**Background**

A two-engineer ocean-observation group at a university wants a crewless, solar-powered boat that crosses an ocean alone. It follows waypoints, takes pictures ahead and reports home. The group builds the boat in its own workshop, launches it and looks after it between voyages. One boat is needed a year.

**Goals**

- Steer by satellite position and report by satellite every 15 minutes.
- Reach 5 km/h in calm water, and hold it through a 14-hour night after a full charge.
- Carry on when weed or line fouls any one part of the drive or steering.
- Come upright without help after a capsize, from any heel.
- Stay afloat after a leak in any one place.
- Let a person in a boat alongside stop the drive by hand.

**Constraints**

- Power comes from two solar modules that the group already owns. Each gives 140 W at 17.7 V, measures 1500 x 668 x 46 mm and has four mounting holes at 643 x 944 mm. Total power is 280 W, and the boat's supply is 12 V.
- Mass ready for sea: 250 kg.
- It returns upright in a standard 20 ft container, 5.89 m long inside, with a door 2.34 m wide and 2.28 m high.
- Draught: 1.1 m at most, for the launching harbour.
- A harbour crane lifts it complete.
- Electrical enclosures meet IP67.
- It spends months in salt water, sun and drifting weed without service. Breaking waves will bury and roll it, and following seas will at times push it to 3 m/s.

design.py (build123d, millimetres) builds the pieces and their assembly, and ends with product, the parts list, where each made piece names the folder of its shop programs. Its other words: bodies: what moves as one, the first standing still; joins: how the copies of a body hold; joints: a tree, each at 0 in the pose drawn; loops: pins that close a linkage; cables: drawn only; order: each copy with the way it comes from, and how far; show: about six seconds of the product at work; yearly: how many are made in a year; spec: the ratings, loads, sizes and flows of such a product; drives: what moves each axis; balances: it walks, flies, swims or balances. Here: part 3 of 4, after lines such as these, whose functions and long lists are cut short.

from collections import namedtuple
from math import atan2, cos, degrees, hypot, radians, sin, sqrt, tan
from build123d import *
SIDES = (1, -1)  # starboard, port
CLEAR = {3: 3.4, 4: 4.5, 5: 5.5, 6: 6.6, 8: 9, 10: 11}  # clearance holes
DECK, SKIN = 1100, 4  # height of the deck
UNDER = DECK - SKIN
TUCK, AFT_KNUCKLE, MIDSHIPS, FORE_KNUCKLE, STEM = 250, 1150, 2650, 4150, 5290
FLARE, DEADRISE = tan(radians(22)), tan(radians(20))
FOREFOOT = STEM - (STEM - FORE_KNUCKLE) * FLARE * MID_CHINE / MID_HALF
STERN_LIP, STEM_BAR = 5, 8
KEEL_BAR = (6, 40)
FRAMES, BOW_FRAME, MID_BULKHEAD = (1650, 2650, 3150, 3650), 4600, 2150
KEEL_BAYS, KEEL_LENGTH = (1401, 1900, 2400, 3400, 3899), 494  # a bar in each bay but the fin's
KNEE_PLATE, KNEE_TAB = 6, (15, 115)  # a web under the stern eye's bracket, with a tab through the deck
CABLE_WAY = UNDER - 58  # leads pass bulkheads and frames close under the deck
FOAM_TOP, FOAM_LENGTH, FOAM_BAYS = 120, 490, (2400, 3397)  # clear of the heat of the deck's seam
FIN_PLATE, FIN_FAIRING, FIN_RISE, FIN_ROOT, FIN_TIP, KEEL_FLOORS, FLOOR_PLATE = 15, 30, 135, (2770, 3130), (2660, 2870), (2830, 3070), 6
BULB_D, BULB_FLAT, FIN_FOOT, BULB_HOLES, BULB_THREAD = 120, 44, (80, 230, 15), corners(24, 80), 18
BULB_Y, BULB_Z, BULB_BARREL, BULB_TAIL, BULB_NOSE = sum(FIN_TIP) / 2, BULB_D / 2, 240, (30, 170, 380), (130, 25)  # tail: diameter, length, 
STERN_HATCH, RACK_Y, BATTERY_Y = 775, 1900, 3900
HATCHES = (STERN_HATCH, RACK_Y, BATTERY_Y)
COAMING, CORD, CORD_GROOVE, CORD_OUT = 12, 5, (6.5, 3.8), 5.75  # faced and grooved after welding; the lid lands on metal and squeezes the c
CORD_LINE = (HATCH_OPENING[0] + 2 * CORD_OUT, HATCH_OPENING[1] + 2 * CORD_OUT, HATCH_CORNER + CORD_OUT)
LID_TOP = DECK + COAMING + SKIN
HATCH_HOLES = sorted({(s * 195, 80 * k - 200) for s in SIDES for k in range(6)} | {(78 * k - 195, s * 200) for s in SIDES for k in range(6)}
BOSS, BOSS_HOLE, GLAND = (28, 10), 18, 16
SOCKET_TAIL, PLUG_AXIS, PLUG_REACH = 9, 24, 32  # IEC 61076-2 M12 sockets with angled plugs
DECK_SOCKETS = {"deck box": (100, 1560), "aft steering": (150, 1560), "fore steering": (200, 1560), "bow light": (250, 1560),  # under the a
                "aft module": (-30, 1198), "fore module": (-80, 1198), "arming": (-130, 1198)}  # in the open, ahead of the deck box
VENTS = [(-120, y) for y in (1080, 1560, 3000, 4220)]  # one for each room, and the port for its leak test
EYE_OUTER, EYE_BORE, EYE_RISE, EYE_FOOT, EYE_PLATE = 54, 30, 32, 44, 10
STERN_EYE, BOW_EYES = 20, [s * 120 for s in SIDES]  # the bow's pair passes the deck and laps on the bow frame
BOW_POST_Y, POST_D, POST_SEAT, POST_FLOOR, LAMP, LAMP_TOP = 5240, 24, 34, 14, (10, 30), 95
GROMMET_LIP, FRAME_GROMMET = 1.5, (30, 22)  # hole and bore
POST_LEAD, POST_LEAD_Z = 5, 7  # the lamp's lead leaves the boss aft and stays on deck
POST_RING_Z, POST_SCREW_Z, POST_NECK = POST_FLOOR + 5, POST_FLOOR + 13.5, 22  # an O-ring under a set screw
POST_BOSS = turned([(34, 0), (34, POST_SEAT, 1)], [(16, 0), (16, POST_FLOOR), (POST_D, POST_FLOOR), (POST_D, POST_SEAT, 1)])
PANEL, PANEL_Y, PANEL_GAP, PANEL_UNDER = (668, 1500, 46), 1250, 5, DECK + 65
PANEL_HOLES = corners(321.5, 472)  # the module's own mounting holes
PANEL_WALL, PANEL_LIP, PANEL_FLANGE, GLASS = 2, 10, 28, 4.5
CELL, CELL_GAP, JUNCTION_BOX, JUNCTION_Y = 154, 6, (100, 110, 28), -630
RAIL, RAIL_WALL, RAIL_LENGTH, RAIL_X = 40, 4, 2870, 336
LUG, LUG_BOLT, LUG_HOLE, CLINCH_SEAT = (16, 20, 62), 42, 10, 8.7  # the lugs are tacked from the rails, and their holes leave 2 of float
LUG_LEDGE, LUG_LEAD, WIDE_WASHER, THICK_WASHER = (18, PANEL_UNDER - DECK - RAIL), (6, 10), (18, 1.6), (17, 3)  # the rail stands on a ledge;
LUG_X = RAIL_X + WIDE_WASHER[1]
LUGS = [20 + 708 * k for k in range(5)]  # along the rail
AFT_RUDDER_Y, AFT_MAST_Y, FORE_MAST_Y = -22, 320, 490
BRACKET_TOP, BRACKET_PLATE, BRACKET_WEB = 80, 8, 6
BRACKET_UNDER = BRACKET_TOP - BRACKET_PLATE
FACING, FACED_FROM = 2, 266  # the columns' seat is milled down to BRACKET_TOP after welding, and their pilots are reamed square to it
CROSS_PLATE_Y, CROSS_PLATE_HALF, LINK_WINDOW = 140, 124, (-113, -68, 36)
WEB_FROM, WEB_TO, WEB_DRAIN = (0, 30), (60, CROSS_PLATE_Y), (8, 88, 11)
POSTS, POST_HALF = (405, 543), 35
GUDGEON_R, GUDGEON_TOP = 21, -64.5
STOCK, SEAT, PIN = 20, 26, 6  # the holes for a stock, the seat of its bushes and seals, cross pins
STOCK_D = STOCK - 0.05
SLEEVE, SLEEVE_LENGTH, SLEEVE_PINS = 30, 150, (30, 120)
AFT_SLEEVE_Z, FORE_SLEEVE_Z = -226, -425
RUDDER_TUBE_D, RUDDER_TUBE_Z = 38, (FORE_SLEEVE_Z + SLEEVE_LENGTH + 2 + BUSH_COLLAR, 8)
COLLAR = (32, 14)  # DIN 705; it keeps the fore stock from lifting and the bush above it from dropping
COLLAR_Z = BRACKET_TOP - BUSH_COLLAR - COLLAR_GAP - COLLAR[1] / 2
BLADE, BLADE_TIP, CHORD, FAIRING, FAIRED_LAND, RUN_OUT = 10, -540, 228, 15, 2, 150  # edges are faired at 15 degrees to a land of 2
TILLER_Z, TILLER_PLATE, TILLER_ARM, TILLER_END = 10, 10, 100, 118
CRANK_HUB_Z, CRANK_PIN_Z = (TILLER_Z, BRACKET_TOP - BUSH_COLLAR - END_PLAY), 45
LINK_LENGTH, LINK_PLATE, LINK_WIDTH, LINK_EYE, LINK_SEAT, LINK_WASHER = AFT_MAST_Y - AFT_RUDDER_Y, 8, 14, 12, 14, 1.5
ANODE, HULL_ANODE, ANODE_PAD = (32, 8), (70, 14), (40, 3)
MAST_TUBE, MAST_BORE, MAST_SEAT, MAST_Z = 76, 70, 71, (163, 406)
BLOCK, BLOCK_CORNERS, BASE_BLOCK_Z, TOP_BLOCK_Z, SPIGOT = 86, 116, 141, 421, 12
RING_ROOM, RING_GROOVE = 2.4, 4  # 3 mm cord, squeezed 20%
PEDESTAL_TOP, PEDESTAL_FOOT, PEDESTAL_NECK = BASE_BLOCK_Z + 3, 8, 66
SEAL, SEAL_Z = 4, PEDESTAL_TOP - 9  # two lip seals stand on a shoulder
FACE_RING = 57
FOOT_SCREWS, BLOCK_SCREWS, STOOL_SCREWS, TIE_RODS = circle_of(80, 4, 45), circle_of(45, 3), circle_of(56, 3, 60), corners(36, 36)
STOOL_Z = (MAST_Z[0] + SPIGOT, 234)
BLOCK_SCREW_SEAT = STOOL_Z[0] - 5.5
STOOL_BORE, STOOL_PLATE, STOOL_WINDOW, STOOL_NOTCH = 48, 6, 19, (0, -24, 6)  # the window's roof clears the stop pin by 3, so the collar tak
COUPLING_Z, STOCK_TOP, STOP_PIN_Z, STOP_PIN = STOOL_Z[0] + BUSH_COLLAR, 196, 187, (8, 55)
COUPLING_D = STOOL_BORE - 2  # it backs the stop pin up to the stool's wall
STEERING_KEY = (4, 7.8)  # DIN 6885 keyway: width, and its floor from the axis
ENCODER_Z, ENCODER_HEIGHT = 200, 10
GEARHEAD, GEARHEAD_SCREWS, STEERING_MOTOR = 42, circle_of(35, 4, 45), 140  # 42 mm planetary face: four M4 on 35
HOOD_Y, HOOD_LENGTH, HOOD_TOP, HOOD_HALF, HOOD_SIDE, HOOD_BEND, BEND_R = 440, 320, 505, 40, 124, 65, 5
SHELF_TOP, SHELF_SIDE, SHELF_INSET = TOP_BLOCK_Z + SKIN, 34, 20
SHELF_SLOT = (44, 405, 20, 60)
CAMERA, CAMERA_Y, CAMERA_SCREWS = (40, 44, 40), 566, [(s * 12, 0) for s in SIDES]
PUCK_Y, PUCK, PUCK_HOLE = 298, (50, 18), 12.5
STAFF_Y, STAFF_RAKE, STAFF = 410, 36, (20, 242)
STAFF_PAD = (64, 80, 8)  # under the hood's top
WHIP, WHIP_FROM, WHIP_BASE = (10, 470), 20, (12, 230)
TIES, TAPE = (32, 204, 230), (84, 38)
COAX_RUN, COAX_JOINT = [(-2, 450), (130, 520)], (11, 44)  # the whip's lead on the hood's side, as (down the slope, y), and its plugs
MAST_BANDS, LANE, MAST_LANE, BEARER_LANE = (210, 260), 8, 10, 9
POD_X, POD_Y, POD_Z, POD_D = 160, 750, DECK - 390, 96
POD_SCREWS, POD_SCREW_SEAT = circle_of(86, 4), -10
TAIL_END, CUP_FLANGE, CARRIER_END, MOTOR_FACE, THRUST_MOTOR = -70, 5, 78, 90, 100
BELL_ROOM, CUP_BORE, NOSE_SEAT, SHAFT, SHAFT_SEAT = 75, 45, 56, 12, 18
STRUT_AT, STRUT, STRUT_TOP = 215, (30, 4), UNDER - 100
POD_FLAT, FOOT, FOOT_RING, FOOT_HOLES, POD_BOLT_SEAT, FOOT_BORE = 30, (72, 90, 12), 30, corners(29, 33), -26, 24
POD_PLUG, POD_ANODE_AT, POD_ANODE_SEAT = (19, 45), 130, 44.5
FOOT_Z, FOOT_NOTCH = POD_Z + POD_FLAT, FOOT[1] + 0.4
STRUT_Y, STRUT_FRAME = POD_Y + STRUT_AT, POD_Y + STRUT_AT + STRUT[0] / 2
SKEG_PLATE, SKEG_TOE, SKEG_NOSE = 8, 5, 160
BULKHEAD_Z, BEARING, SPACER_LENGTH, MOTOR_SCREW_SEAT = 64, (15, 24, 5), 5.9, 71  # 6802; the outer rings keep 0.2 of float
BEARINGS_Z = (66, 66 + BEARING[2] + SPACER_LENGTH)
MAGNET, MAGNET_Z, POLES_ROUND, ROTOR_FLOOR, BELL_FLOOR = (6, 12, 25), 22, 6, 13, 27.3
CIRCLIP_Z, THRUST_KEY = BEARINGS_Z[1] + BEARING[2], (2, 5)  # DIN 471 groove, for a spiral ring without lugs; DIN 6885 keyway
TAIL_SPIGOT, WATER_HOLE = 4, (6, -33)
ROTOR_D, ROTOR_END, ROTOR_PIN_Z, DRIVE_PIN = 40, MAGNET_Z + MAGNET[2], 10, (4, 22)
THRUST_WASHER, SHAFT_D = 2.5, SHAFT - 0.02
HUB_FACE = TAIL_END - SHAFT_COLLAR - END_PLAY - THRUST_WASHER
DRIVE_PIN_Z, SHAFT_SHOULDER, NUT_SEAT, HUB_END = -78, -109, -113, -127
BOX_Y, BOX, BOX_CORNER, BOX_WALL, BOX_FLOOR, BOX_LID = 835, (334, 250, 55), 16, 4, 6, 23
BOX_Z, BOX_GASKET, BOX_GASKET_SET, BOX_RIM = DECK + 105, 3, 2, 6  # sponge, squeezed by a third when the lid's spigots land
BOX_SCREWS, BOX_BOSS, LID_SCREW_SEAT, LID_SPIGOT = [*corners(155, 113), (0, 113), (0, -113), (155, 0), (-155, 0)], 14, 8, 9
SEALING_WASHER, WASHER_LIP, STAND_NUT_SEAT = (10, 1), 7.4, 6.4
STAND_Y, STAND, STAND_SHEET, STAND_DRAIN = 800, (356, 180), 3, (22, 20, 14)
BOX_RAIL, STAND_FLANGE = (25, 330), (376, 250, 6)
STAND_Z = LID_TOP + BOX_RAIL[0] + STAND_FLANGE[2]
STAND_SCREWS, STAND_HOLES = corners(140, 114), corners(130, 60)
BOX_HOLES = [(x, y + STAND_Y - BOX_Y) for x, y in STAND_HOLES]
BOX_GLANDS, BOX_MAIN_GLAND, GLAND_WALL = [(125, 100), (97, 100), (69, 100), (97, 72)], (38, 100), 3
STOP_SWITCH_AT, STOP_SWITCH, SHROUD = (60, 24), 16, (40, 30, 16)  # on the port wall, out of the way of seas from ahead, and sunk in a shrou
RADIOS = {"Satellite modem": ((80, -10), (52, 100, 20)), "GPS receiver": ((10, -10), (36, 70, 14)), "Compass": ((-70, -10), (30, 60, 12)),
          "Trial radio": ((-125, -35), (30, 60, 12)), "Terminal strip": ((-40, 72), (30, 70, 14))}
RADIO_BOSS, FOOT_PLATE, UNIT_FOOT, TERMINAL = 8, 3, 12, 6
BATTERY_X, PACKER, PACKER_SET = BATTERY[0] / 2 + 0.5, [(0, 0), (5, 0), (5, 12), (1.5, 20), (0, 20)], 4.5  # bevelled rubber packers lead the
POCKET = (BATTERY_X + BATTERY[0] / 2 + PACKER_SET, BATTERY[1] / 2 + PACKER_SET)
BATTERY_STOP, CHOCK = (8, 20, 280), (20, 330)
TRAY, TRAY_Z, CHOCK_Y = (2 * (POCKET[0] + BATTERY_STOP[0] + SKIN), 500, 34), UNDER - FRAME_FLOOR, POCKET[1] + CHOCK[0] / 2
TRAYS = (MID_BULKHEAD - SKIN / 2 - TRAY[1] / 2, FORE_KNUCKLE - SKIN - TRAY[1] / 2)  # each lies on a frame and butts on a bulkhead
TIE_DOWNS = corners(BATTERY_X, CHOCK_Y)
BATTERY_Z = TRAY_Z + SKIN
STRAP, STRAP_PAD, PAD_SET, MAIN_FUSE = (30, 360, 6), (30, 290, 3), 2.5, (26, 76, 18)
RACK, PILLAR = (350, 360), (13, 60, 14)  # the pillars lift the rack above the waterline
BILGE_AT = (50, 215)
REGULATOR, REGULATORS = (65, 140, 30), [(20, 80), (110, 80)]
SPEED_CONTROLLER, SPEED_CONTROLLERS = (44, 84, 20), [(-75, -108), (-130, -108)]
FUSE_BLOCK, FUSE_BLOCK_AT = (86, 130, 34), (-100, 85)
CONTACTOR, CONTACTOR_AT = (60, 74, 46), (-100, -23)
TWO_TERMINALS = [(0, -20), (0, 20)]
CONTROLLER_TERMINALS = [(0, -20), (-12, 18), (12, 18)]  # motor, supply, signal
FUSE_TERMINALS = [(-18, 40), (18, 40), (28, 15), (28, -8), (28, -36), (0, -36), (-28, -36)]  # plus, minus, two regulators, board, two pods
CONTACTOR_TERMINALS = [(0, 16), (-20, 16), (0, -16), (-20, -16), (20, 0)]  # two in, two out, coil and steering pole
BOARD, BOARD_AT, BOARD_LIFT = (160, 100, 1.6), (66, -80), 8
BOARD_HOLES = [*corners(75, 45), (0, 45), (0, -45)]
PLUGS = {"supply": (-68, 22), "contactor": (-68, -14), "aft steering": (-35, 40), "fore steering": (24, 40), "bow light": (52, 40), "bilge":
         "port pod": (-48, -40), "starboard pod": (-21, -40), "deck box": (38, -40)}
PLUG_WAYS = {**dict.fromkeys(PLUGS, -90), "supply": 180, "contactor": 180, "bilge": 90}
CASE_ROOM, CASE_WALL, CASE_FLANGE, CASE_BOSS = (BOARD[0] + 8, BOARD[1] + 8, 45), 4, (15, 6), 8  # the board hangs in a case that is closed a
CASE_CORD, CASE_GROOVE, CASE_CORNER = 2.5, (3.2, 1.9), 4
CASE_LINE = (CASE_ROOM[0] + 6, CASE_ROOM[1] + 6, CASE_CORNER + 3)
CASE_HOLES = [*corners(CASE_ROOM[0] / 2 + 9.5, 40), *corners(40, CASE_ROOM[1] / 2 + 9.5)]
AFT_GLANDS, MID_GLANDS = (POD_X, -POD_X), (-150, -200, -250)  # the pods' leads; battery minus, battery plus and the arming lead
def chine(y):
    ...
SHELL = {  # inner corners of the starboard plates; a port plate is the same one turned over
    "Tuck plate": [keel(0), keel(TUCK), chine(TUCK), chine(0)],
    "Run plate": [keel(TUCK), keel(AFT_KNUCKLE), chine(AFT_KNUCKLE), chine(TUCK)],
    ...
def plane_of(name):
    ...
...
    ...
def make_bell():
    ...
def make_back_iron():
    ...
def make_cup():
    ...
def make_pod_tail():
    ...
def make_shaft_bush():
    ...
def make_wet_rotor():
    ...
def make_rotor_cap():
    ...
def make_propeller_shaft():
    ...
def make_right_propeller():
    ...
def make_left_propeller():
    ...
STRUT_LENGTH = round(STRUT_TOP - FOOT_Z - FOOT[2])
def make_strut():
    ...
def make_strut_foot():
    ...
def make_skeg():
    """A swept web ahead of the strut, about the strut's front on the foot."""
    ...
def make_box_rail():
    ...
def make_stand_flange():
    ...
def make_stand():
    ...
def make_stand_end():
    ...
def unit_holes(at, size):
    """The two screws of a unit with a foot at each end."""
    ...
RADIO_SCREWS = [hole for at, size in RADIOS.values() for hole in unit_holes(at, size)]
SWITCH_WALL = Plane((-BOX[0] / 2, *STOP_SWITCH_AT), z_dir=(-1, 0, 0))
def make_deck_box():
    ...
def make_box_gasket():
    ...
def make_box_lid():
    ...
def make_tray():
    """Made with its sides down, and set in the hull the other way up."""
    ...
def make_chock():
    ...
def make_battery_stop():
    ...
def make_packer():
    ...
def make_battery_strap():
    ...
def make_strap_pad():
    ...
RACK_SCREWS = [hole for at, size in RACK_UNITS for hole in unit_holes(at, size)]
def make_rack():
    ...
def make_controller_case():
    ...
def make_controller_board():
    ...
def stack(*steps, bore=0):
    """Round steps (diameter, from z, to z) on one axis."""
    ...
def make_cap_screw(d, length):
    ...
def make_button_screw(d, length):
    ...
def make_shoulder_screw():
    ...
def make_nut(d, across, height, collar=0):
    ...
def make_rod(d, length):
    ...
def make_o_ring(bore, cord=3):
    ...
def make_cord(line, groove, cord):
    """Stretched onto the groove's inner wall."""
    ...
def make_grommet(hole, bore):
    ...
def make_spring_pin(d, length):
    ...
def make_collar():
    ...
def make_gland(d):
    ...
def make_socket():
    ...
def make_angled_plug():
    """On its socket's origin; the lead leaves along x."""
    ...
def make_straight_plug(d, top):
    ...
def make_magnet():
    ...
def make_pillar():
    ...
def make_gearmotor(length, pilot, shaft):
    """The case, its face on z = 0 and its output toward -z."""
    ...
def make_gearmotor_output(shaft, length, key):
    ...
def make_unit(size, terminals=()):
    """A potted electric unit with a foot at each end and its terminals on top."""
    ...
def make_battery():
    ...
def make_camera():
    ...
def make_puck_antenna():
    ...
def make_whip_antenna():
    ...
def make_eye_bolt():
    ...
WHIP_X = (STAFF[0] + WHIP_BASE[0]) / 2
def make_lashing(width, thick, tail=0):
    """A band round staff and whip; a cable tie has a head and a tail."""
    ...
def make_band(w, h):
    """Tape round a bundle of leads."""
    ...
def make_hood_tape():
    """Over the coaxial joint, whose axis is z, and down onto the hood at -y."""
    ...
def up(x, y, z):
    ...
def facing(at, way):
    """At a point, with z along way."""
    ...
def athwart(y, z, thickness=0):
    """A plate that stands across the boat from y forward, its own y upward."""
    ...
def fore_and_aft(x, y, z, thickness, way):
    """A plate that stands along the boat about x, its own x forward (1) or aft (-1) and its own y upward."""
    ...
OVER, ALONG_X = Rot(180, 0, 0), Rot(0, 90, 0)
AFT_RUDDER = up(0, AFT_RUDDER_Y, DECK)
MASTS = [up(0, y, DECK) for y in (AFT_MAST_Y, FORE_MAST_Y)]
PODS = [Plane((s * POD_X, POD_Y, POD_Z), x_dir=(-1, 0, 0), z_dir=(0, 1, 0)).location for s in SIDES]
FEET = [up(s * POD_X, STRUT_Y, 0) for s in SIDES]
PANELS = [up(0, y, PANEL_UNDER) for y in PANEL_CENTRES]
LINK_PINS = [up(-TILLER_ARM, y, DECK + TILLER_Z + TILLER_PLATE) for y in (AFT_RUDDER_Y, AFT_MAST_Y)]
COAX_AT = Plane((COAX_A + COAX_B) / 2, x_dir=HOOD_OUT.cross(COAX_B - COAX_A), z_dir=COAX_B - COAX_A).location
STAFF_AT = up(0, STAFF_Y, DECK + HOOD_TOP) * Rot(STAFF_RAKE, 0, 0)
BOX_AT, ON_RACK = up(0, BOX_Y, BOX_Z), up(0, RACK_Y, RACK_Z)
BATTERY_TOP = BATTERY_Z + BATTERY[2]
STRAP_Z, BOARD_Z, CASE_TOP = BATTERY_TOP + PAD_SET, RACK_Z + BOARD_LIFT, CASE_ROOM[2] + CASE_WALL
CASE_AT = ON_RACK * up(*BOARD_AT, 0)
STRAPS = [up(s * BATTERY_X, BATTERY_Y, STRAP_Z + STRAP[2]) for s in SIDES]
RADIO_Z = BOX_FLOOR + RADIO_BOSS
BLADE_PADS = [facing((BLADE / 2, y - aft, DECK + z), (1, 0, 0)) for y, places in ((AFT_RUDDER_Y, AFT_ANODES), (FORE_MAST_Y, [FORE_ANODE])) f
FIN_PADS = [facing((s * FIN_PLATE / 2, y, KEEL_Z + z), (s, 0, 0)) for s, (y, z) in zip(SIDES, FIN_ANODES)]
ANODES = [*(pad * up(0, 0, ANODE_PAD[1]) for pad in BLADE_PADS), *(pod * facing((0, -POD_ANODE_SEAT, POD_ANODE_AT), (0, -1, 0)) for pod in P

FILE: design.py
LUG_SIDES = [facing((s * RAIL_X, PANEL_Y + y, DECK + LUG_BOLT), (s, 0, 0)) for s in SIDES for y in LUGS]
GLAND_BOSSES = [facing((x, y, CABLE_WAY), (0, -1, 0)) for y, places in ((AFT_KNUCKLE, AFT_GLANDS), (MID_BULKHEAD - SKIN / 2, MID_GLANDS)) for x in places]
# Sockets, each with x the way that its plug's lead leaves
ON_DECK = {name: up(*at, DECK + BOSS[1]) * Rot(0, 0, -90 if name.endswith(("steering", "box")) else 90) for name, at in DECK_SOCKETS.items()}
ON_CASE = {name: CASE_AT * up(*at, CASE_TOP) * Rot(0, 0, PLUG_WAYS[name]) for name, at in PLUGS.items()}
ON_MASTS = [mast * up(0, 0, TOP_BLOCK_Z) * Rot(0, 0, 90 * s) for mast, s in zip(MASTS, SIDES)]
# The bundle's corners on deck; its lanes lie outboard of them and above them
BUNDLE = [Vector(62, 470, DECK + 40), Vector(140, 590, DECK + 36), Vector(202, 660, DECK + 36)]
TO_BEARER = [Vector(225, 1010, DECK + 24), Vector(275, 1150, DECK + 22)]
BUNDLE_BAND = Plane((BUNDLE[1] + BUNDLE[2]) / 2 + (LANE, -LANE, LANE / 2), x_dir=(BUNDLE[2] - BUNDLE[1]).cross(Vector(0, 0, 1)), z_dir=BUNDLE[2] - BUNDLE[1]).location
MARKER_BAND = Plane((TO_BEARER[0] + TO_BEARER[1]) / 2 + (BEARER_LANE, 0, 0), x_dir=(TO_BEARER[1] - TO_BEARER[0]).cross(Vector(0, 0, 1)), z_dir=TO_BEARER[1] - TO_BEARER[0]).location
STEM_OUT = Vector(0, STEM_LINE.Z, -STEM_LINE.Y).normalized()
STEM_AT = facing(chine(FOREFOOT) + STEM_OUT * STEM_BAR / 2 / plane_of("Bow plate").z_dir.X, STEM_LINE)
WEB_WAY = (Vector(*WEB_TO) - Vector(*WEB_FROM)).normalized()
WEB_AT = Plane((*WEB_FROM, DECK), x_dir=WEB_WAY, z_dir=(WEB_WAY.Y, -WEB_WAY.X, 0))

if __name__ == "__main__":
    stock_bush, gudgeon_bush, shaft_bush, rudder_sleeve = make_stock_bush(), make_gudgeon_bush(), make_shaft_bush(), make_rudder_sleeve()
    gland_12, gland_16, magnet, cross_pin, drive_pin = make_gland(12), make_gland(16), make_magnet(), make_spring_pin(PIN, SLEEVE), make_spring_pin(*DRIVE_PIN)
    lead_socket, angled_plug, m6x30 = make_socket(), make_angled_plug(), make_button_screw(6, 30)
    m4x8, m4x10, m4x12, m6x16 = (make_cap_screw(*size) for size in [(4, 8), (4, 10), (4, 12), (6, 16)])
    nut_m6, nut_m8, insert = make_nut(6, 10, 5.2, 1.8), make_nut(8, 13, 6.8, 2.4), stack((5, -8, 0), bore=4)

    def each(piece, places):
        return [place * piece for place in places]

    def on(bases, places, z, turn=Location()):
        """Places (x, y) at height z on each of the bases."""
        return [base * up(x, y, z) * turn for base in bases for x, y in places]

    AXIS = [(0, 0)]
    assembly = Compound(children=[
        *each(make_tuck_plate(), both_sides(plane_of("Tuck plate"))),  # Tuck plate
        *each(make_run_plate(), both_sides(plane_of("Run plate"))),  # Run plate
        *each(make_bottom_plate(), both_sides(plane_of("Bottom plate"))),  # Bottom plate
        *each(make_forefoot_plate(), both_sides(plane_of("Forefoot plate"))),  # Forefoot plate
        *each(make_quarter_plate(), both_sides(plane_of("Quarter plate"))),  # Quarter plate
        *each(make_side_plate(), both_sides(plane_of("Side plate"))),  # Side plate
        *each(make_bow_plate(), both_sides(plane_of("Bow plate"))),  # Bow plate
        STEM_AT * make_stem_bar(),  # Stem bar-1
        athwart(0, UNDER, SKIN) * make_transom(),  # Transom-1
        athwart(AFT_KNUCKLE, UNDER, SKIN) * make_aft_bulkhead(),  # Aft bulkhead-1
        athwart(MID_BULKHEAD + SKIN / 2, UNDER) * make_mid_bulkhead(),  # Mid bulkhead-1
        athwart(FORE_KNUCKLE, UNDER) * make_fore_bulkhead(),  # Fore bulkhead-1
        *each(make_keel_bar(), [athwart(y, KEEL_Z + KEEL_BAR[1] / 2 + KEEL_BAR[0] / 2 * DEADRISE) for y in KEEL_BAYS]),  # Keel bar
        *each(make_frame(), [athwart(y + SKIN / 2, UNDER) for y in FRAMES]),  # Frame
        athwart(TUCK, UNDER, SKIN) * make_tuck_frame(),  # Tuck frame-1
        athwart(STRUT_FRAME, UNDER, SKIN) * make_strut_frame(),  # Strut frame-1
        athwart(BOW_FRAME, UNDER) * make_bow_frame(),  # Bow frame-1
        fore_and_aft(0, 0, UNDER, KNEE_PLATE, 1) * make_stern_knee(),  # Stern knee-1
        fore_and_aft(0, 0, KEEL_Z, FIN_PLATE, 1) * make_fin(),  # Fin-1
        *each(make_keel_floor(), [athwart(y, KEEL_Z) * Rot(0, turn, 0) * up(0, 0, -FLOOR_PLATE / 2) for turn in (0, 180) for y in KEEL_FLOORS]),  # Keel floor
        up(0, BULB_Y, FIN_FOOT_Z) * make_fin_foot(),  # Fin foot-1
        Plane((0, BULB_Y, BULB_Z), x_dir=(-1, 0, 0), z_dir=(0, 1, 0)).location * make_bulb(),  # Bulb-1
        *each(make_cap_screw(10, 30), on([up(0, BULB_Y, 0)], BULB_HOLES, FIN_FOOT_Z + FIN_FOOT[2])),  # Bulb screw
        up(0, 0, UNDER) * make_stern_deck(),  # Stern deck-1
        up(0, AFT_KNUCKLE, UNDER) * make_rack_deck(),  # Rack deck-1
        up(0, MIDSHIPS, UNDER) * make_battery_deck(),  # Battery deck-1
        up(0, FORE_KNUCKLE, UNDER) * make_foredeck(),  # Foredeck-1
        *each(make_coaming(), [up(0, y, DECK) for y in HATCHES]),  # Coaming
        *each(make_cord(CORD_LINE, CORD_GROOVE, CORD), [up(0, y, DECK + COAMING - CORD_GROOVE[1] / 2) for y in HATCHES]),  # Hatch cord
        *each(make_hatch_lid(), [up(0, y, LID_TOP - SKIN) for y in HATCHES]),  # Hatch lid
        *each(make_cap_screw(6, 12), on([up(0, y, 0) for y in HATCHES], HATCH_HOLES, LID_TOP)),  # Hatch screw
        *each(make_foam_block(), [athwart(y, UNDER) * Rot(0, turn, 0) for turn in (0, 180) for y in FOAM_BAYS]),  # Foam block
        fore_and_aft(0, STERN_EYE, DECK + BRACKET_TOP + FACING, EYE_PLATE, 1) * make_lifting_eye(),  # Lifting eye-1
        *each(make_bow_eye(), [up(x, 0, 0) * athwart(BOW_FRAME, DECK, EYE_PLATE) for x in BOW_EYES]),  # Bow eye
        up(0, BOW_POST_Y, DECK) * make_post_boss(),  # Post boss-1
        facing((0, BOW_POST_Y - POST_BOSS.outside[0][0] / 2, DECK + POST_LEAD_Z), (0, -1, 0)) * stack((POST_LEAD + 1, -11, -9.5), (POST_LEAD, -9.5, 0), (POST_LEAD + 3, 0, GROMMET_LIP), bore=3),  # Grommet-1
        *each(make_grommet(*FRAME_GROMMET), [facing((x, STRUT_FRAME, CABLE_WAY), (0, -1, 0)) for x in AFT_GLANDS]),  # Frame grommet
        up(0, BOW_POST_Y, DECK + POST_RING_Z) * make_o_ring(20.5, 2),  # Post ring-1
        facing((0, BOW_POST_Y - POST_NECK / 2 - 6, DECK + POST_SCREW_Z), (0, -1, 0)) * make_rod(4, 6),  # Post screw-1
        up(0, BOW_POST_Y, DECK) * make_bow_post(),  # Bow post-1
        up(0, BOW_POST_Y, DECK + LAMP_TOP - LAMP[1]) * stack((LAMP[0], 0, LAMP[1])),  # Bow lamp-1
        *each(make_boss(), [*(up(*at, DECK) for at in [*DECK_SOCKETS.values(), *VENTS]), *GLAND_BOSSES]),  # Boss
        *each(stack((GLAND, -SOCKET_TAIL, 0), (21, 0, 8)), [up(*at, DECK + BOSS[1]) for at in VENTS]),  # Vent
        *each(lead_socket, ON_DECK.values()),  # Deck socket
        *each(angled_plug, [place for name, place in ON_DECK.items() if name != "arming"]),  # Deck plug
        ON_DECK["arming"] * make_straight_plug(15, 34),  # Arming plug-1
        *each(gland_16, on(GLAND_BOSSES, AXIS, BOSS[1])),  # Bulkhead gland

        *each(make_panel_frame(), PANELS),  # Panel frame
        *each(make_panel_laminate(), PANELS),  # Panel laminate
        *each(make_cell_string(), on(PANELS, [((k - 1.5) * (CELL + CELL_GAP), 0) for k in range(4)], PANEL[2] - 1)),  # Cell string
        up(RAIL_X, PANEL_Y, PANEL_UNDER) * make_starboard_rail(),  # Starboard rail-1
        up(-RAIL_X, PANEL_Y, PANEL_UNDER) * make_port_rail(),  # Port rail-1
        *each(make_cap_screw(8, 20), on(PANELS, PANEL_HOLES, -RAIL_WALL, OVER)),  # Panel screw
        *each(nut_m8, on(PANELS, PANEL_HOLES, PANEL_WALL)),  # Panel nut
        *each(make_panel_lug(), [up(0, PANEL_Y + y, 0) * Rot(0, 0, turn) * up(LUG_X, 0, 0) * athwart(LUG[1] / 2, DECK) for turn in (0, 180) for y in LUGS]),  # Panel lug
        *each(stack((WIDE_WASHER[0], 0, WIDE_WASHER[1]), bore=6.4), LUG_SIDES),  # Lug shim
        *each(stack((THICK_WASHER[0], 0, THICK_WASHER[1]), bore=6.4), on(LUG_SIDES, AXIS, WIDE_WASHER[1] + LUG[0])),  # Lug washer
        *each(stack((CLINCH_SEAT, -0.9, 0), (11, 0, 4), bore=6), on(LUG_SIDES, AXIS, -RAIL_WALL, OVER)),  # Rail nut
        *each(m6x30, on(LUG_SIDES, AXIS, WIDE_WASHER[1] + LUG[0] + THICK_WASHER[1])),  # Lug screw
        athwart(PANEL_Y - 1, DECK) * make_bearer(),  # Bearer-1

        up(0, 0, DECK + BRACKET_UNDER) * make_bracket_top(),  # Bracket top-1
        *each(make_bracket_web(), both_sides(WEB_AT, BRACKET_WEB)),  # Bracket web
        athwart(CROSS_PLATE_Y, DECK, BRACKET_WEB) * make_cross_plate(),  # Cross plate-1
        *each(make_bracket_post(), [athwart(y + BRACKET_WEB / 2, DECK) for y in POSTS]),  # Bracket post
        AFT_RUDDER * up(0, 0, GUDGEON_TOP - BRACKET_PLATE) * make_gudgeon(),  # Gudgeon-1

        *each(gudgeon_bush, [AFT_RUDDER * up(0, 0, GUDGEON_TOP), AFT_RUDDER * up(0, 0, BRACKET_UNDER) * OVER, MASTS[1] * up(0, 0, RUDDER_TUBE_Z[0]) * OVER]),  # Gudgeon bush
        fore_and_aft(0, AFT_RUDDER_Y, DECK, BLADE, -1) * make_aft_blade(),  # Aft blade-1
        fore_and_aft(0, AFT_RUDDER_Y, DECK, BLADE, -1) * make_rudder_head(),  # Rudder head-1
        AFT_RUDDER * up(0, 0, TILLER_Z) * make_tiller(),  # Tiller-1
        facing((-TILLER_END, AFT_RUDDER_Y, DECK + TILLER_Z + TILLER_PLATE / 2), (-1, 0, 0)) * make_tiller_rod(),  # Tiller rod-1
        AFT_RUDDER * make_head_sleeve(),  # Head sleeve-1
        *each(rudder_sleeve, [AFT_RUDDER * up(0, 0, AFT_SLEEVE_Z), MASTS[1] * up(0, 0, FORE_SLEEVE_Z)]),  # Rudder sleeve
        AFT_RUDDER * make_aft_stock(),  # Aft stock-1
        MASTS[1] * make_fore_stock(),  # Fore stock-1
        fore_and_aft(0, FORE_MAST_Y, DECK, BLADE, -1) * make_fore_blade(),  # Fore blade-1
        MASTS[1] * make_rudder_tube(),  # Rudder tube-1
        MASTS[1] * up(0, 0, COLLAR_Z) * make_collar(),  # Stock collar-1
        MASTS[1] * facing((STOCK_D / 2 + 6, 0, COLLAR_Z), (1, 0, 0)) * make_rod(6, 6),  # Collar screw-1
        MASTS[0] * make_steering_shaft(),  # Steering shaft-1
        MASTS[0] * make_crank_hub(),  # Crank hub-1
        MASTS[0] * up(0, 0, TILLER_Z) * make_crank(),  # Crank-1
        *each(cross_pin, [axis * up(-SLEEVE / 2, 0, z) * ALONG_X for axis, heights in ((AFT_RUDDER, AFT_PINS), (MASTS[1], FORE_PINS), (MASTS[0], [CRANK_PIN_Z])) for z in heights]),  # Cross pin
        LINK_PINS[0] * up(0, 0, LINK_WASHER) * make_drag_link(),  # Drag link-1
        *each(make_link_bush(), on(LINK_PINS, AXIS, LINK_WASHER, OVER)),  # Link bush
        *each(make_shoulder_screw(), LINK_PINS),  # Link screw
        *each(make_anode_pad(), [*BLADE_PADS, *FIN_PADS]),  # Anode pad
        *each(stack((ANODE[0], 0, ANODE[1]), bore=CLEAR[6]), ANODES),  # Anode
        *each(make_button_screw(6, 20), on(ANODES, AXIS, ANODE[1])),  # Anode screw
        *each(stack((HULL_ANODE[0], 0, HULL_ANODE[1]), bore=CLEAR[6]), on(FIN_PADS, AXIS, ANODE_PAD[1])),  # Hull anode
        *each(m6x30, on(FIN_PADS, AXIS, ANODE_PAD[1] + HULL_ANODE[1])),  # Hull anode screw

        *each(make_pedestal(), MASTS),  # Pedestal
        *each(m6x16, on(MASTS, FOOT_SCREWS, BRACKET_TOP + PEDESTAL_FOOT)),  # Pedestal screw
        *each(stock_bush, [*on(MASTS, AXIS, BRACKET_TOP, OVER), *on(MASTS, AXIS, STOOL_Z[0])]),  # Stock bush
        *each(stack((SEAT, 0, SEAL), bore=STOCK_D), [mast * up(0, 0, SEAL_Z + k * SEAL) for mast in MASTS for k in (0, 1)]),  # Lip seal
        *each(make_o_ring(FACE_RING - 3), on(MASTS, AXIS, PEDESTAL_TOP - RING_ROOM / 2)),  # Pedestal ring
        *each(make_base_block(), MASTS),  # Base block
        *each(make_cap_screw(5, 35), on(MASTS, BLOCK_SCREWS, BLOCK_SCREW_SEAT)),  # Block screw
        *each(make_coupling(), MASTS),  # Coupling
        *each(make_spring_pin(*STOP_PIN), on(MASTS, [(0.5 - COUPLING_D / 2, 0)], STOP_PIN_Z, ALONG_X)),  # Stop pin
        *each(stack((29, 0, ENCODER_HEIGHT), bore=22.05), on(MASTS, AXIS, ENCODER_Z)),  # Encoder ring
        *each(stack((STOOL_BORE - 0.04, 0, ENCODER_HEIGHT), bore=35), on(MASTS, AXIS, ENCODER_Z)),  # Encoder head
        *each(make_rod(4, 8), [mast * facing((0, STOOL_BORE / 2 + 7.98, STOOL_SET_SCREW_Z), (0, 1, 0)) for mast in MASTS]),  # Encoder screw
        *each(make_stool(), MASTS),  # Stool
        *each(make_cap_screw(4, 70), on(MASTS, STOOL_SCREWS, STOOL_Z[1])),  # Stool screw
        *each(make_gearmotor(STEERING_MOTOR, 28, 12), on(MASTS, AXIS, STOOL_Z[1])),  # Steering motor
        *each(make_gearmotor_output(12, 30, STEERING_KEY), on(MASTS, AXIS, STOOL_Z[1])),  # Steering output
        *each(m4x12, on(MASTS, GEARHEAD_SCREWS, STOOL_Z[1] - STOOL_PLATE, OVER)),  # Steering motor screw
        *each(make_o_ring(MAST_SEAT - 5), [mast * up(0, 0, z) for mast in MASTS for z in (MAST_Z[0] + 6, MAST_Z[1] - 6)]),  # Mast ring
        *each(make_mast_tube(), MASTS),  # Mast tube
        *each(make_top_block(), MASTS),  # Top block
        *each(lead_socket, ON_MASTS),  # Mast socket
        *each(angled_plug, ON_MASTS),  # Mast plug
        *each(make_rod(6, 305), on(MASTS, TIE_RODS, SHELF_TOP + 11)),  # Tie rod
        *each(nut_m6, on(MASTS, TIE_RODS, SHELF_TOP)),  # Tie nut
        *each(nut_m6, on(MASTS, TIE_RODS, BASE_BLOCK_Z, OVER)),  # Tie lock nut
        up(0, HOOD_Y, DECK + SHELF_TOP) * make_shelf(),  # Shelf-1
        up(0, HOOD_Y, DECK + HOOD_TOP) * make_hood(),  # Hood-1
        athwart(HOOD_Y + HOOD_LENGTH / 2, DECK + SHELF_TOP) * make_gable(),  # Gable-1
        *each(make_button_screw(4, 8), [up(0, HOOD_Y, DECK + SHELF_TOP) * side.offset(SKIN).location for side in side_screws()]),  # Hood screw
        up(0, CAMERA_Y, DECK + SHELF_TOP) * make_camera(),  # Camera-1
        *each(m4x10, on([up(0, CAMERA_Y, DECK)], CAMERA_SCREWS, TOP_BLOCK_Z, OVER)),  # Camera screw
        up(0, PUCK_Y, DECK + HOOD_TOP) * make_puck_antenna(),  # Puck antenna-1
        up(0, PUCK_Y, DECK + HOOD_TOP - SKIN) * OVER * make_nut(12, 18, 6),  # Puck nut-1
        up(0, STAFF_Y, DECK + HOOD_TOP - SKIN - STAFF_PAD[2]) * make_staff_pad(),  # Staff pad-1
        STAFF_AT * make_staff(),  # Staff-1
        STAFF_AT * up(0, 0, STAFF[1]) * Rot(0, 0, 40) * make_eye_bolt(),  # Staff eye-1
        STAFF_AT * up(WHIP_X, 0, WHIP_FROM) * make_whip_antenna(),  # Whip antenna-1
        STAFF_AT * up(0, 0, TIES[0]) * make_lashing(5, 1.4, 8),  # Short tie-1
        *each(make_lashing(5, 1.4, 58), [STAFF_AT * up(0, 0, z) for z in TIES[1:]]),  # Cable tie
        STAFF_AT * up(0, 0, TAPE[0]) * make_lashing(TAPE[1], 1),  # Tape-1
        COAX_AT * stack((COAX_JOINT[0], -COAX_JOINT[1] / 2, COAX_JOINT[1] / 2)),  # Coax joint-1
        COAX_AT * make_hood_tape(),  # Hood tape-1
        *each(make_band(7.2, 4 * MAST_LANE + 7.2), [up(*SHELF_SLOT[:2], DECK + z) for z in MAST_BANDS]),  # Mast band
        BUNDLE_BAND * make_band(30, LANE + 7.2),  # Bundle band-1
        MARKER_BAND * make_band(26, 8.2),  # Marker band-1

        *each(make_strut(), on(FEET, AXIS, FOOT_Z + FOOT[2])),  # Strut
        *each(make_strut_foot(), on(FEET, AXIS, FOOT_Z)),  # Strut foot
        *each(make_o_ring(FOOT_RING - 3), on(FEET, AXIS, FOOT_Z - RING_ROOM / 2)),  # Foot ring
        *each(stack((STRUT[0] - 2 * STRUT[1] + 2, -12, 0), (28, 0, 3), bore=8), on(FEET, AXIS, FOOT_Z + FOOT[2] + STRUT_LENGTH)),  # Strut plug
        *each(make_skeg(), [fore_and_aft(s * POD_X, STRUT_FRAME, FOOT_Z + FOOT[2], SKEG_PLATE, 1) for s in SIDES]),  # Skeg
        *each(make_cap_screw(6, 65), on(FEET, FOOT_HOLES, POD_Z + POD_BOLT_SEAT, OVER)),  # Pod bolt
        *each(make_pod_nose(), PODS),  # Pod nose
        *each(lead_socket, on(FEET, AXIS, FOOT_Z)),  # Pod socket
        *each(make_straight_plug(*POD_PLUG), on(FEET, AXIS, FOOT_Z)),  # Pod plug
        *each(make_carrier(), PODS),  # Carrier
        *each(make_o_ring(NOSE_SEAT - 5), on(PODS, AXIS, CARRIER_END + 6)),  # Nose ring
        *each(make_gearmotor(THRUST_MOTOR, 25, 8), on(PODS, AXIS, MOTOR_FACE)),  # Thrust motor
        *each(make_gearmotor_output(8, 22, THRUST_KEY), on(PODS, AXIS, MOTOR_FACE)),  # Thrust output
        *each(make_cap_screw(4, 25), on(PODS, GEARHEAD_SCREWS, MOTOR_SCREW_SEAT, OVER)),  # Thrust motor screw
        *each(stack((BEARING[1], 0, BEARING[2]), bore=18.1), [pod * up(0, 0, z) for pod in PODS for z in BEARINGS_Z]),  # Bearing outer
        *each(stack((17.9, 0, BEARING[2]), bore=BEARING[0]), [pod * up(0, 0, z) for pod in PODS for z in BEARINGS_Z]),  # Bearing inner
        *each(make_bearing_spacer(), [pod * up(0, 0, z + BEARING[2]) for pod in PODS for z in BEARINGS_Z]),  # Bearing spacer
        *each(stack((17.6, 0, 1), bore=14.3), on(PODS, AXIS, CIRCLIP_Z)),  # Circlip
        *each(make_bell(), PODS),  # Bell
        *each(make_back_iron(), PODS),  # Back iron
        *each(magnet, [pod * Rot(0, 0, 360 * k / POLES_ROUND) * up(BELL_FLOOR, 0, MAGNET_Z) for pod in PODS for k in range(POLES_ROUND)]),  # Bell magnet
        *each(make_cup(), PODS),  # Cup
        *each(make_o_ring(BELL_ROOM - 5), on(PODS, AXIS, CUP_FLANGE + 6)),  # Cup ring
        *each(make_wet_rotor(), PODS),  # Wet rotor
        *each(magnet, [pod * Rot(0, 0, 360 * k / POLES_ROUND) * up(ROTOR_FLOOR, 0, MAGNET_Z) for pod in PODS for k in range(POLES_ROUND)]),  # Rotor magnet
        *each(make_rotor_cap(), PODS),  # Rotor cap
        *each(make_propeller_shaft(), PODS),  # Propeller shaft
        *each(drive_pin, [pod * up(-DRIVE_PIN[1] / 2, 0, z) * ALONG_X for pod in PODS for z in (ROTOR_PIN_Z, DRIVE_PIN_Z)]),  # Drive pin
        *each(make_pod_tail(), PODS),  # Pod tail
        *each(shaft_bush, [pod * place for pod in PODS for place in (up(0, 0, TAIL_SPIGOT), up(0, 0, TAIL_END) * OVER)]),  # Shaft bush
        *each(make_cap_screw(5, 100), on(PODS, POD_SCREWS, POD_SCREW_SEAT, OVER)),  # Pod screw
        *each(stack((24, 0, THRUST_WASHER), bore=13), on(PODS, AXIS, HUB_FACE)),  # Thrust washer
        PODS[0] * make_right_propeller(),  # Right propeller-1
        PODS[1] * make_left_propeller(),  # Left propeller-1
        *each(nut_m8, on(PODS, AXIS, NUT_SEAT, OVER)),  # Propeller nut

        *each(make_box_rail(), [up(0, STAND_Y + s * STAND_SCREWS[0][1], LID_TOP) for s in SIDES]),  # Box rail
        up(0, STAND_Y, STAND_Z - STAND_FLANGE[2]) * make_stand_flange(),  # Stand flange-1
        up(0, STAND_Y, BOX_Z) * make_stand(),  # Stand-1
        *each(make_stand_end(), [athwart(STAND_Y + s * (STAND[1] - STAND_SHEET) / 2 + STAND_SHEET / 2, STAND_Z) for s in SIDES]),  # Stand end
        *each(m6x16, on([up(0, STAND_Y, 0)], STAND_SCREWS, STAND_Z)),  # Stand screw
        BOX_AT * make_deck_box(),  # Deck box-1
        *each(stack((STAND_NUT_SEAT, -0.9, 0), (8.7, 0, 2), bore=5), on([BOX_AT], BOX_HOLES, -STAND_SHEET, OVER)),  # Stand nut
        *each(stack((SEALING_WASHER[0], 0, SEALING_WASHER[1]), bore=WASHER_LIP), on([BOX_AT], BOX_HOLES, BOX_FLOOR)),  # Sealing washer
        *each(stack((WASHER_LIP, -0.15, SEALING_WASHER[1] + 0.15), bore=5), on([BOX_AT], BOX_HOLES, BOX_FLOOR)),  # Washer lip
        *each(make_cap_screw(5, 16), on([BOX_AT], BOX_HOLES, BOX_FLOOR + SEALING_WASHER[1])),  # Box screw
        *each(insert, [*on([BOX_AT], BOX_SCREWS, BOX[2]), *on([BOX_AT], RADIO_SCREWS, RADIO_Z)]),  # Insert
        *each(gland_12, on([BOX_AT], BOX_GLANDS, 0, OVER)),  # Box gland
        BOX_AT * up(*BOX_MAIN_GLAND, 0) * OVER * gland_16,  # Box main gland-1
        *each(make_nut(12, 17, 5), on([BOX_AT], BOX_GLANDS, GLAND_WALL)),  # Gland nut
        BOX_AT * up(*BOX_MAIN_GLAND, GLAND_WALL) * make_nut(16, 22, 5),  # Main gland nut-1
        BOX_AT * SWITCH_WALL.location * stack((STOP_SWITCH, -26, 0), (22, 0, 4), (18, 4, 12)),  # Stop switch-1
        BOX_AT * SWITCH_WALL.offset(-BOX_WALL).location * OVER * make_nut(STOP_SWITCH, 19, 3),  # Switch nut-1
        BOX_AT * up(*RADIOS["Satellite modem"][0], RADIO_Z) * make_unit(RADIOS["Satellite modem"][1]),  # Satellite modem-1
        BOX_AT * up(*RADIOS["GPS receiver"][0], RADIO_Z) * make_unit(RADIOS["GPS receiver"][1]),  # GPS receiver-1
        BOX_AT * up(*RADIOS["Compass"][0], RADIO_Z) * make_unit(RADIOS["Compass"][1]),  # Compass-1
        BOX_AT * up(*RADIOS["Trial radio"][0], RADIO_Z) * make_unit(RADIOS["Trial radio"][1]),  # Trial radio-1
        BOX_AT * up(*RADIOS["Terminal strip"][0], RADIO_Z) * make_unit(RADIOS["Terminal strip"][1]),  # Terminal strip-1
        *each(m4x10, on([BOX_AT], RADIO_SCREWS, RADIO_Z + FOOT_PLATE)),  # Radio screw
        BOX_AT * up(0, 0, BOX[2]) * make_box_gasket(),  # Box gasket-1
        BOX_AT * up(0, 0, BOX[2] + BOX_GASKET_SET) * make_box_lid(),  # Box lid-1
        *each(make_cap_screw(4, 16), on([BOX_AT], BOX_SCREWS, BOX[2] + BOX_GASKET_SET + LID_SCREW_SEAT)),  # Lid screw

        *each(make_tray(), [up(0, y, TRAY_Z) * Rot(0, 180, 0) for y in TRAYS]),  # Tray
        *each(make_chock(), [up(0, y + s * CHOCK_Y, BATTERY_Z) for y in (RACK_Y, BATTERY_Y) for s in SIDES]),  # Chock
        *each(make_battery_stop(), [athwart(BATTERY_Y, BATTERY_Z + BEND_R + BATTERY_STOP[1] / 2) * up(s * (TRAY[0] / 2 - SKIN - BATTERY_STOP[0] / 2), 0, 0) for s in SIDES]),  # Battery stop
        *each(make_packer(), [up(0, BATTERY_Y, BATTERY_Z + lift) * Rot(0, 0, turn + half) * up(-reach, 0, 0) * athwart(0, 0)
                              for reach, lift, turn in ((POCKET[0], BEND_R, 0), (POCKET[1], 0, 90)) for half in (180, 0)]),  # Packer
        *each(make_battery(), [up(s * BATTERY_X, BATTERY_Y, BATTERY_Z) for s in SIDES]),  # Battery
        *each(make_strap_pad(), [up(s * BATTERY_X, BATTERY_Y, BATTERY_TOP) for s in SIDES]),  # Strap pad
        *each(make_battery_strap(), [up(s * BATTERY_X, BATTERY_Y, STRAP_Z) for s in SIDES]),  # Battery strap
        *each(make_rod(8, 225), on([up(0, BATTERY_Y, 0)], TIE_DOWNS, BATTERY_Z + 234)),  # Battery rod
        *each(nut_m8, on([up(0, BATTERY_Y, 0)], TIE_DOWNS, STRAP_Z + STRAP[2])),  # Battery nut
        STRAPS[0] * make_unit(MAIN_FUSE),  # Main fuse-1
        STRAPS[1] * make_unit(MAIN_FUSE),  # Main relay-1
        *each(m4x8, on(STRAPS, unit_holes((0, 0), MAIN_FUSE), FOOT_PLATE)),  # Fuse screw
        up(BILGE_AT[0], TRAYS[0] + BILGE_AT[1], BATTERY_Z) * stack((10, -36, 0), (18, 0, 12)),  # Bilge sensor-1
        *each(make_pillar(), on([ON_RACK], TIE_DOWNS, -SKIN - PILLAR[1])),  # Rack pillar
        ON_RACK * up(0, 0, -SKIN) * make_rack(),  # Rack-1
        *each(make_cap_screw(8, 16), on([ON_RACK], TIE_DOWNS, 0)),  # Rack screw
        *each(make_unit(REGULATOR, TWO_TERMINALS), on([ON_RACK], REGULATORS, 0)),  # Charge regulator
        *each(make_unit(SPEED_CONTROLLER, CONTROLLER_TERMINALS), on([ON_RACK], SPEED_CONTROLLERS, 0)),  # Speed controller
        ON_RACK * up(*FUSE_BLOCK_AT, 0) * make_unit(FUSE_BLOCK, FUSE_TERMINALS),  # Fuse block-1
        ON_RACK * up(*CONTACTOR_AT, 0) * make_unit(CONTACTOR, CONTACTOR_TERMINALS),  # Contactor-1
        *each(m4x8, on([ON_RACK], RACK_SCREWS, FOOT_PLATE)),  # Unit screw
        CASE_AT * make_controller_case(),  # Controller case-1
        CASE_AT * up(0, 0, CASE_GROOVE[1] / 2) * make_cord(CASE_LINE, CASE_GROOVE, CASE_CORD),  # Case cord-1
        *each(m4x10, on([CASE_AT], CASE_HOLES, CASE_FLANGE[1])),  # Case screw
        *each(lead_socket, ON_CASE.values()),  # Case socket
        *each(make_nut(GLAND, 22, 5), on(ON_CASE.values(), AXIS, -CASE_WALL, OVER)),  # Case nut
        *each(angled_plug, ON_CASE.values()),  # Case plug
        *each(stack((4, -8, 0), bore=3), on([CASE_AT], BOARD_HOLES, BOARD_LIFT + BOARD[2], OVER)),  # Board insert
        CASE_AT * up(0, 0, BOARD_LIFT) * make_controller_board(),  # Controller board-1
        *each(make_cap_screw(3, 8), on([CASE_AT], BOARD_HOLES, BOARD_LIFT, OVER)),  # Board screw
    ])

# ================================================================ product
PLATE, BAR, STAINLESS, ACETAL, EPDM = "aluminium 5052-H32", "aluminium 6061-T6", "stainless steel 316", "acetal (POM)", "rubber EPDM"
BLUE, BARE, CREAM = "#0b46a8 paint", "aluminium", "#e3e2cf plastic"


def made(material, finish, *names):
    return {name: {"folder": name.lower().replace(" ", "_"), "material": material, "finish": finish} for name in names}


def standard(size, *names, material=STAINLESS, finish="stainless steel"):
    return {name: {"bought": size, "material": material, "finish": finish} for name in names}


def unit(what, grams, finish, **more):
    return {"bought": what, "grams": grams, "finish": finish, **more}


def thread(d, pitch, z0, z1, male=True, at=(0, 0)):
    return {"male": male, "d": d, "pitch": pitch, "from": [*at, z0], "to": [*at, z1]}


MODULE = "solar module 140 W, 17.7 V 7.9 A, 36 cells, 1500 x 668 x 46"
STEERING_GEARMOTOR = "planetary gearmotor 42 mm, 12 V, 936:1, 2.5 rpm, 10 N m at 0.6 A, with a power-off brake that slips at 22 N m"
THRUST_GEARMOTOR = "brushless gearmotor 42 mm, 12 V 100 W, Hall sensors, planetary 4.9:1, 900 rpm"
BONDED_SEAL = "bonded sealing washer M5"
SEALED_BEARING = "ball bearing 6802-2RS, 15 x 24 x 5"
BLOCK_MAGNET = "block magnet N42SH, 25 x 12 x 6, magnetised through the 6, north face marked"
M12_SOCKET = [thread(GLAND, 1.5, 0, -SOCKET_TAIL), thread(12, 1, 14, 4)]
M12_PLUG = [thread(12, 1, 4, 15, False)]
GEARHEAD_THREADS = [thread(4, 0.7, 0, 9, False, at) for at in GEARHEAD_SCREWS]
PIECES = {
    **made(PLATE, BLUE, *SHELL, "Aft blade", "Fore blade", "Skeg", "Strut foot", "Fin", "Fin foot"),
    **made("mild steel S235", BLUE, "Bulb"),
    **made(BAR, BLUE, "Stem bar", "Strut", "Rudder sleeve", "Rudder tube"),
    **made(PLATE, BARE, "Transom", "Aft bulkhead", "Mid bulkhead", "Fore bulkhead", "Frame", "Tuck frame", "Strut frame", "Bow frame", "Stern deck", "Rack deck", "Battery deck", "Foredeck",
           "Coaming", "Hatch lid", "Lifting eye", "Bow eye", "Bearer", "Bracket top", "Bracket web", "Cross plate", "Bracket post", "Gudgeon", "Rudder head", "Tiller", "Crank", "Drag link",
           "Shelf", "Hood", "Gable", "Staff pad", "Stand flange", "Stand", "Stand end", "Tray", "Battery strap", "Rack", "Stern knee", "Keel floor", "Panel lug", "Anode pad"),
    **made(BAR, BARE, "Keel bar", "Post boss", "Starboard rail", "Port rail", "Boss", "Tiller rod", "Head sleeve", "Crank hub", "Pedestal", "Base block", "Top block", "Mast tube",
           "Stool", "Coupling", "Staff", "Bearing spacer", "Bell", "Box rail", "Chock", "Battery stop"),
    **made(BAR, "dark grey anodised aluminium", "Pod nose", "Carrier", "Pod tail"),
    **made(STAINLESS, "stainless steel", "Fore stock", "Steering shaft", "Wet rotor", "Rotor cap", "Propeller shaft"),
    **made("stainless steel 1.4462", "stainless steel", "Aft stock"),  # duplex: 250 MPa at 3 m/s and full helm
    **made(ACETAL, "white plastic", "Stock bush", "Gudgeon bush", "Link bush", "Shaft bush"),
    **made(ACETAL, "black plastic", "Cup"),
    **made(EPDM, "black rubber", "Strap pad", "Packer"),
    **made("foam", "black rubber", "Box gasket"),  # closed-cell EPDM sponge
    **made("mild steel S235", "zinc steel", "Back iron"),
    **made("PA12", "black plastic", "Right propeller", "Left propeller"),
    **made("PA12", CREAM, "Deck box", "Box lid", "Controller case"),
    **made("foam", "#d9c987 plastic", "Foam block"),
    **made("acrylic", "white translucent plastic", "Bow post"),
    **made("FR4", "green plastic", "Controller board"),
    **standard("ISO4762 M3x8", "Board screw"),
    **standard("ISO4762 M4x8", "Unit screw", "Fuse screw"),
    **standard("ISO4762 M4x10", "Camera screw", "Radio screw", "Case screw"),
    **standard("ISO4762 M4x12", "Steering motor screw"),
    **standard("ISO4762 M4x16", "Lid screw"),
    **standard("ISO4762 M4x25", "Thrust motor screw"),
    **standard("ISO4762 M4x70", "Stool screw"),
    **standard("ISO4762 M5x16", "Box screw"),
    **standard("ISO4762 M5x35", "Block screw"),
    **standard("ISO4762 M5x100", "Pod screw"),
    **standard("ISO4762 M6x12", "Hatch screw"),
    **standard("ISO4762 M6x16", "Pedestal screw", "Stand screw"),
    **standard("ISO4762 M6x65", "Pod bolt"),
    **standard("ISO4762 M8x16", "Rack screw"),
    **standard("ISO4762 M8x20", "Panel screw"),
    **standard("ISO4762 M10x30", "Bulb screw"),
    **standard("ISO7380 M4x8", "Hood screw"),
    **standard("ISO7380 M6x20", "Anode screw"),
    **standard("ISO7380 M6x30", "Lug screw", "Hull anode screw"),
    **standard("ISO4026 M4x6", "Post screw"),
    **standard("ISO4026 M4x8", "Encoder screw"),
    **standard("ISO4026 M6x6", "Collar screw"),
    **standard("ISO7040 M6", "Tie nut", "Tie lock nut"),
    **standard("ISO7040 M8", "Panel nut", "Propeller nut", "Battery nut"),
    **standard("ISO4035 M12x1", "Puck nut"),
    **standard("ISO7089 M12", "Thrust washer"),
    **standard("CLINCH M5", "Stand nut"),
    **standard("CLINCH M6", "Rail nut"),
    **standard("ROD M6x305", "Tie rod"),
    **standard("ROD M8x225", "Battery rod"),
    **{name: unit(f"slotted spring pin ISO 8752 {d} x {length}, stainless", round(0.0038 * d * d * length, 1), "stainless steel", material=STAINLESS)
       for name, (d, length) in {"Cross pin": (PIN, SLEEVE), "Stop pin": STOP_PIN, "Drive pin": DRIVE_PIN}.items()},
    **standard("INSERT M4x8", "Insert", material="brass C360", finish="brass"),
    **standard("INSERT M3x8", "Board insert", material="brass C360", finish="brass"),
    **standard("ORING 66x3", "Mast ring", material="rubber NBR", finish="black rubber"),
    **standard("ORING 70x3", "Cup ring", material="rubber NBR", finish="black rubber"),
    **standard("ORING 27x3", "Foot ring", material="rubber NBR", finish="black rubber"),
    **standard("ORING 20.5x2", "Post ring", material="rubber NBR", finish="black rubber"),
    **standard("ORING 54x3", "Pedestal ring", material="rubber NBR", finish="black rubber"),
    **standard("ORING 51x3", "Nose ring", material="rubber NBR", finish="black rubber"),
    **standard("GLAND M16", "Bulkhead gland", "Box main gland", material="PA6", finish="black plastic"),
    **standard("GLAND M12", "Box gland", material="PA6", finish="black plastic"),
    "Bearing outer": unit(SEALED_BEARING, 4.5, "steel", material="bearing steel 100Cr6"),
    "Bearing inner": unit(SEALED_BEARING, 2.5, "steel", material="bearing steel 100Cr6"),
    "Bell magnet": unit(BLOCK_MAGNET, 13.5, "nickel"),
    "Rotor magnet": unit(BLOCK_MAGNET, 13.5, "nickel"),
    "Lug shim": unit("wide washer ISO 7093 M6, 6.4 x 18 x 1.6", 2.8, "stainless steel", material=STAINLESS),
    "Lug washer": unit("thick washer DIN 7349 M6, 6.4 x 17 x 3", 4.6, "stainless steel", material=STAINLESS),
    # Each socket is coded and has the poles of its lead: A-coded for signals and steering, L-coded (16 A) for the modules and the board's supply
    **{name: unit("panel socket M12, IP68 also when open, M16 x 1.5 with O-ring", 18, "nickel", threads=M12_SOCKET) for name in ("Deck socket", "Mast socket", "Case socket")},
    **{name: unit("angled plug M12, IP68", 20, "black plastic", threads=M12_PLUG) for name in ("Deck plug", "Mast plug", "Case plug")},
    "Arming plug": unit("bridging plug M12, IP68", 15, "black plastic", threads=M12_PLUG),
    "Pod socket": unit("hybrid panel socket, 3 x 15 A and 5 signal poles, IP68, M16 x 1.5 with O-ring", 22, "nickel", threads=M12_SOCKET),
    "Pod plug": unit("hybrid plug, 3 x 15 A and 5 signal poles, IP68", 30, "black plastic", threads=M12_PLUG),
    "Case nut": unit("lock nut M16 x 1.5", 6, "nickel", material="brass C360", threads=[thread(GLAND, 1.5, 0, 5, False)]),
    "Rack pillar": unit("hexagon spacer M8 x 60, male and female", 65, "stainless steel", material=STAINLESS, threads=[thread(8, 1.25, 0, -PILLAR[2]), thread(8, 1.25, PILLAR[1], PILLAR[1] - 16, False)]),
    "Stock collar": unit("shaft collar DIN 705 A 20", 50, "stainless steel", material=STAINLESS, threads=[{"male": False, "d": 6, "pitch": 1, "from": [COLLAR[0] / 2, 0, 0], "to": [STOCK / 2, 0, 0]}]),
    "Hatch cord": unit("O-ring cord 5 mm, spliced to a ring of 1440", 34, "black rubber", material=EPDM),
    "Case cord": unit("O-ring cord 2.5 mm, spliced to a ring of 555", 3, "black rubber", material=EPDM),
    "Strut plug": unit("slit sealing plug for a bore of 22 and a cable of 8", 6, "black rubber", material=EPDM),
    "Frame grommet": unit("open grommet for a 30 hole in 4 plate", 3, "black rubber", material=EPDM),
    "Sealing washer": unit(BONDED_SEAL, 0.3, "stainless steel", material=STAINLESS),
    "Washer lip": unit(BONDED_SEAL, 0.05, "black rubber", material=EPDM),
    "Circlip": unit("spiral retaining ring without lugs, for the DIN 471 groove of a 15 shaft, 17.6 outside", 0.6, "blackened steel", material="spring steel", flexible=True),
    "Lip seal": unit("shaft lip seal 20 x 26 x 4", 2, "black rubber", material="rubber NBR"),
    "Link screw": unit("shoulder screw ISO 7379 10 x 10, M8", 20, "stainless steel", material=STAINLESS, threads=[thread(8, 1.25, 0, -13)]),
    "Staff eye": unit("eye bolt M5", 12, "stainless steel", material=STAINLESS, threads=[thread(5, 0.8, 0, -10)]),
    "Anode": unit("zinc disc anode 32 x 8 with cast-in steel sleeve", 44, "zinc", material="zinc"),
    "Hull anode": unit("zinc disc anode 70 x 14 with cast-in steel sleeve", 380, "zinc", material="zinc"),
    "Vent": unit("membrane vent plug M16 x 1.5 with O-ring, IP68", 5, "black plastic", material="PA6", threads=[thread(GLAND, 1.5, 0, -SOCKET_TAIL)]),
    "Grommet": unit("sleeve grommet for a 5 hole and a lead of 3", 0.3, "black rubber", material=EPDM),
    "Short tie": unit("cable tie 4.8 x 200, trimmed", 1, "black plastic", material="PA6", flexible=True),

    "Cable tie": unit("cable tie 4.8 x 200", 1, "black plastic", material="PA6", flexible=True),
    "Tape": unit("PVC tape 38 mm", 5, "#12309a plastic", material="PVC", flexible=True),
    "Coax joint": unit("coaxial plug and socket, 50 ohm, sealed with tape", 15, "#12309a plastic"),
    **{name: unit("PVC tape 30 mm", 2, colour, material="PVC", flexible=True)
       for name, colour in {"Hood tape": "#12309a plastic", "Mast band": "black plastic", "Bundle band": "#12309a plastic", "Marker band": "red plastic"}.items()},
    "Panel frame": unit(MODULE, 2300, "#26282b anodised aluminium", material="aluminium 6063-T6"),
    "Panel laminate": unit(MODULE, 10200, "#dfe5ee plastic", material="glass"),
    "Cell string": unit(MODULE, 100, "#8fa3c4 plastic", material="glass"),
    "Battery": unit("LiFePO4 battery 12.8 V 100 Ah, group 27, sealed, with protection circuit (BMS) and thermistor", 11500, "dark grey plastic"),
    "Main fuse": unit("sealed fuse holder with 40 A fuse", 45, "black plastic"),
    "Main relay": unit("sealed battery isolator relay 12 V 60 A, fused coil 0.2 W, fed by diodes from either stud", 70, "black plastic"),
    "Fuse block": unit("sealed fuse block, six ways with minus bus, 32 V 100 A", 250, "black plastic"),
    "Contactor": unit("sealed contactor, three poles 30 A, coil 12 V 1.5 W", 220, "grey plastic"),
    "Charge regulator": unit("potted MPPT charge regulator for LiFePO4, 14.2 V 10.5 A, fused input", 185, "black plastic"),
    "Speed controller": unit("potted brushless speed controller 12 V 20 A with Hall inputs and current output", 90, "#2a4f9b plastic"),
    "Bilge sensor": unit("optical level sensor 5 V, M10", 15, "white plastic", threads=[thread(10, 1.5, 0, -36)]),
    "Steering motor": unit(STEERING_GEARMOTOR, 850, "black paint", threads=GEARHEAD_THREADS),
    "Steering output": unit(STEERING_GEARMOTOR, 50, "steel"),
    "Thrust motor": unit(THRUST_GEARMOTOR, 640, "black paint", threads=GEARHEAD_THREADS),
    "Thrust output": unit(THRUST_GEARMOTOR, 20, "steel"),
    "Encoder ring": unit("magnet ring 22 x 29 x 10 of an absolute encoder", 15, "dark grey plastic"),
    "Encoder head": unit("read head 48 mm of an absolute magnetic encoder, 5 V", 18, "black plastic"),
    "Camera": unit("sealed camera 5 V 1 W with card store", 110, "black plastic", threads=[thread(4, 0.7, 0, 8, False, at) for at in CAMERA_SCREWS]),
    "Puck antenna": unit("dual puck antenna, Iridium and GPS patches, stud M12 x 1", 90, "#d8dcda plastic", threads=[thread(12, 1, 0, -14)]),
    "Whip antenna": unit("whip antenna 460 mm, 915 MHz collinear, 50 ohm", 90, "black plastic"),
    "Satellite modem": unit("Iridium short-burst modem 5 V 2 W", 70, "grey plastic"),
    "GPS receiver": unit("GPS receiver 5 V 0.3 W", 25, "grey plastic"),
    "Compass": unit("tilt-compensated compass 5 V 0.1 W with thermometer", 15, "grey plastic"),
    "Trial radio": unit("telemetry radio 915 MHz, 5 V 0.5 W, for handling near the shore", 20, "grey plastic"),
    "Terminal strip": unit("terminal block with plugs, 12 ways, 24 V 6 A", 30, "green plastic"),
    "Stop switch": unit("sealed latching stop switch 16 mm, 24 V 3 A, 15 N", 18, "red plastic", threads=[thread(STOP_SWITCH, 1, 0, -14)]),
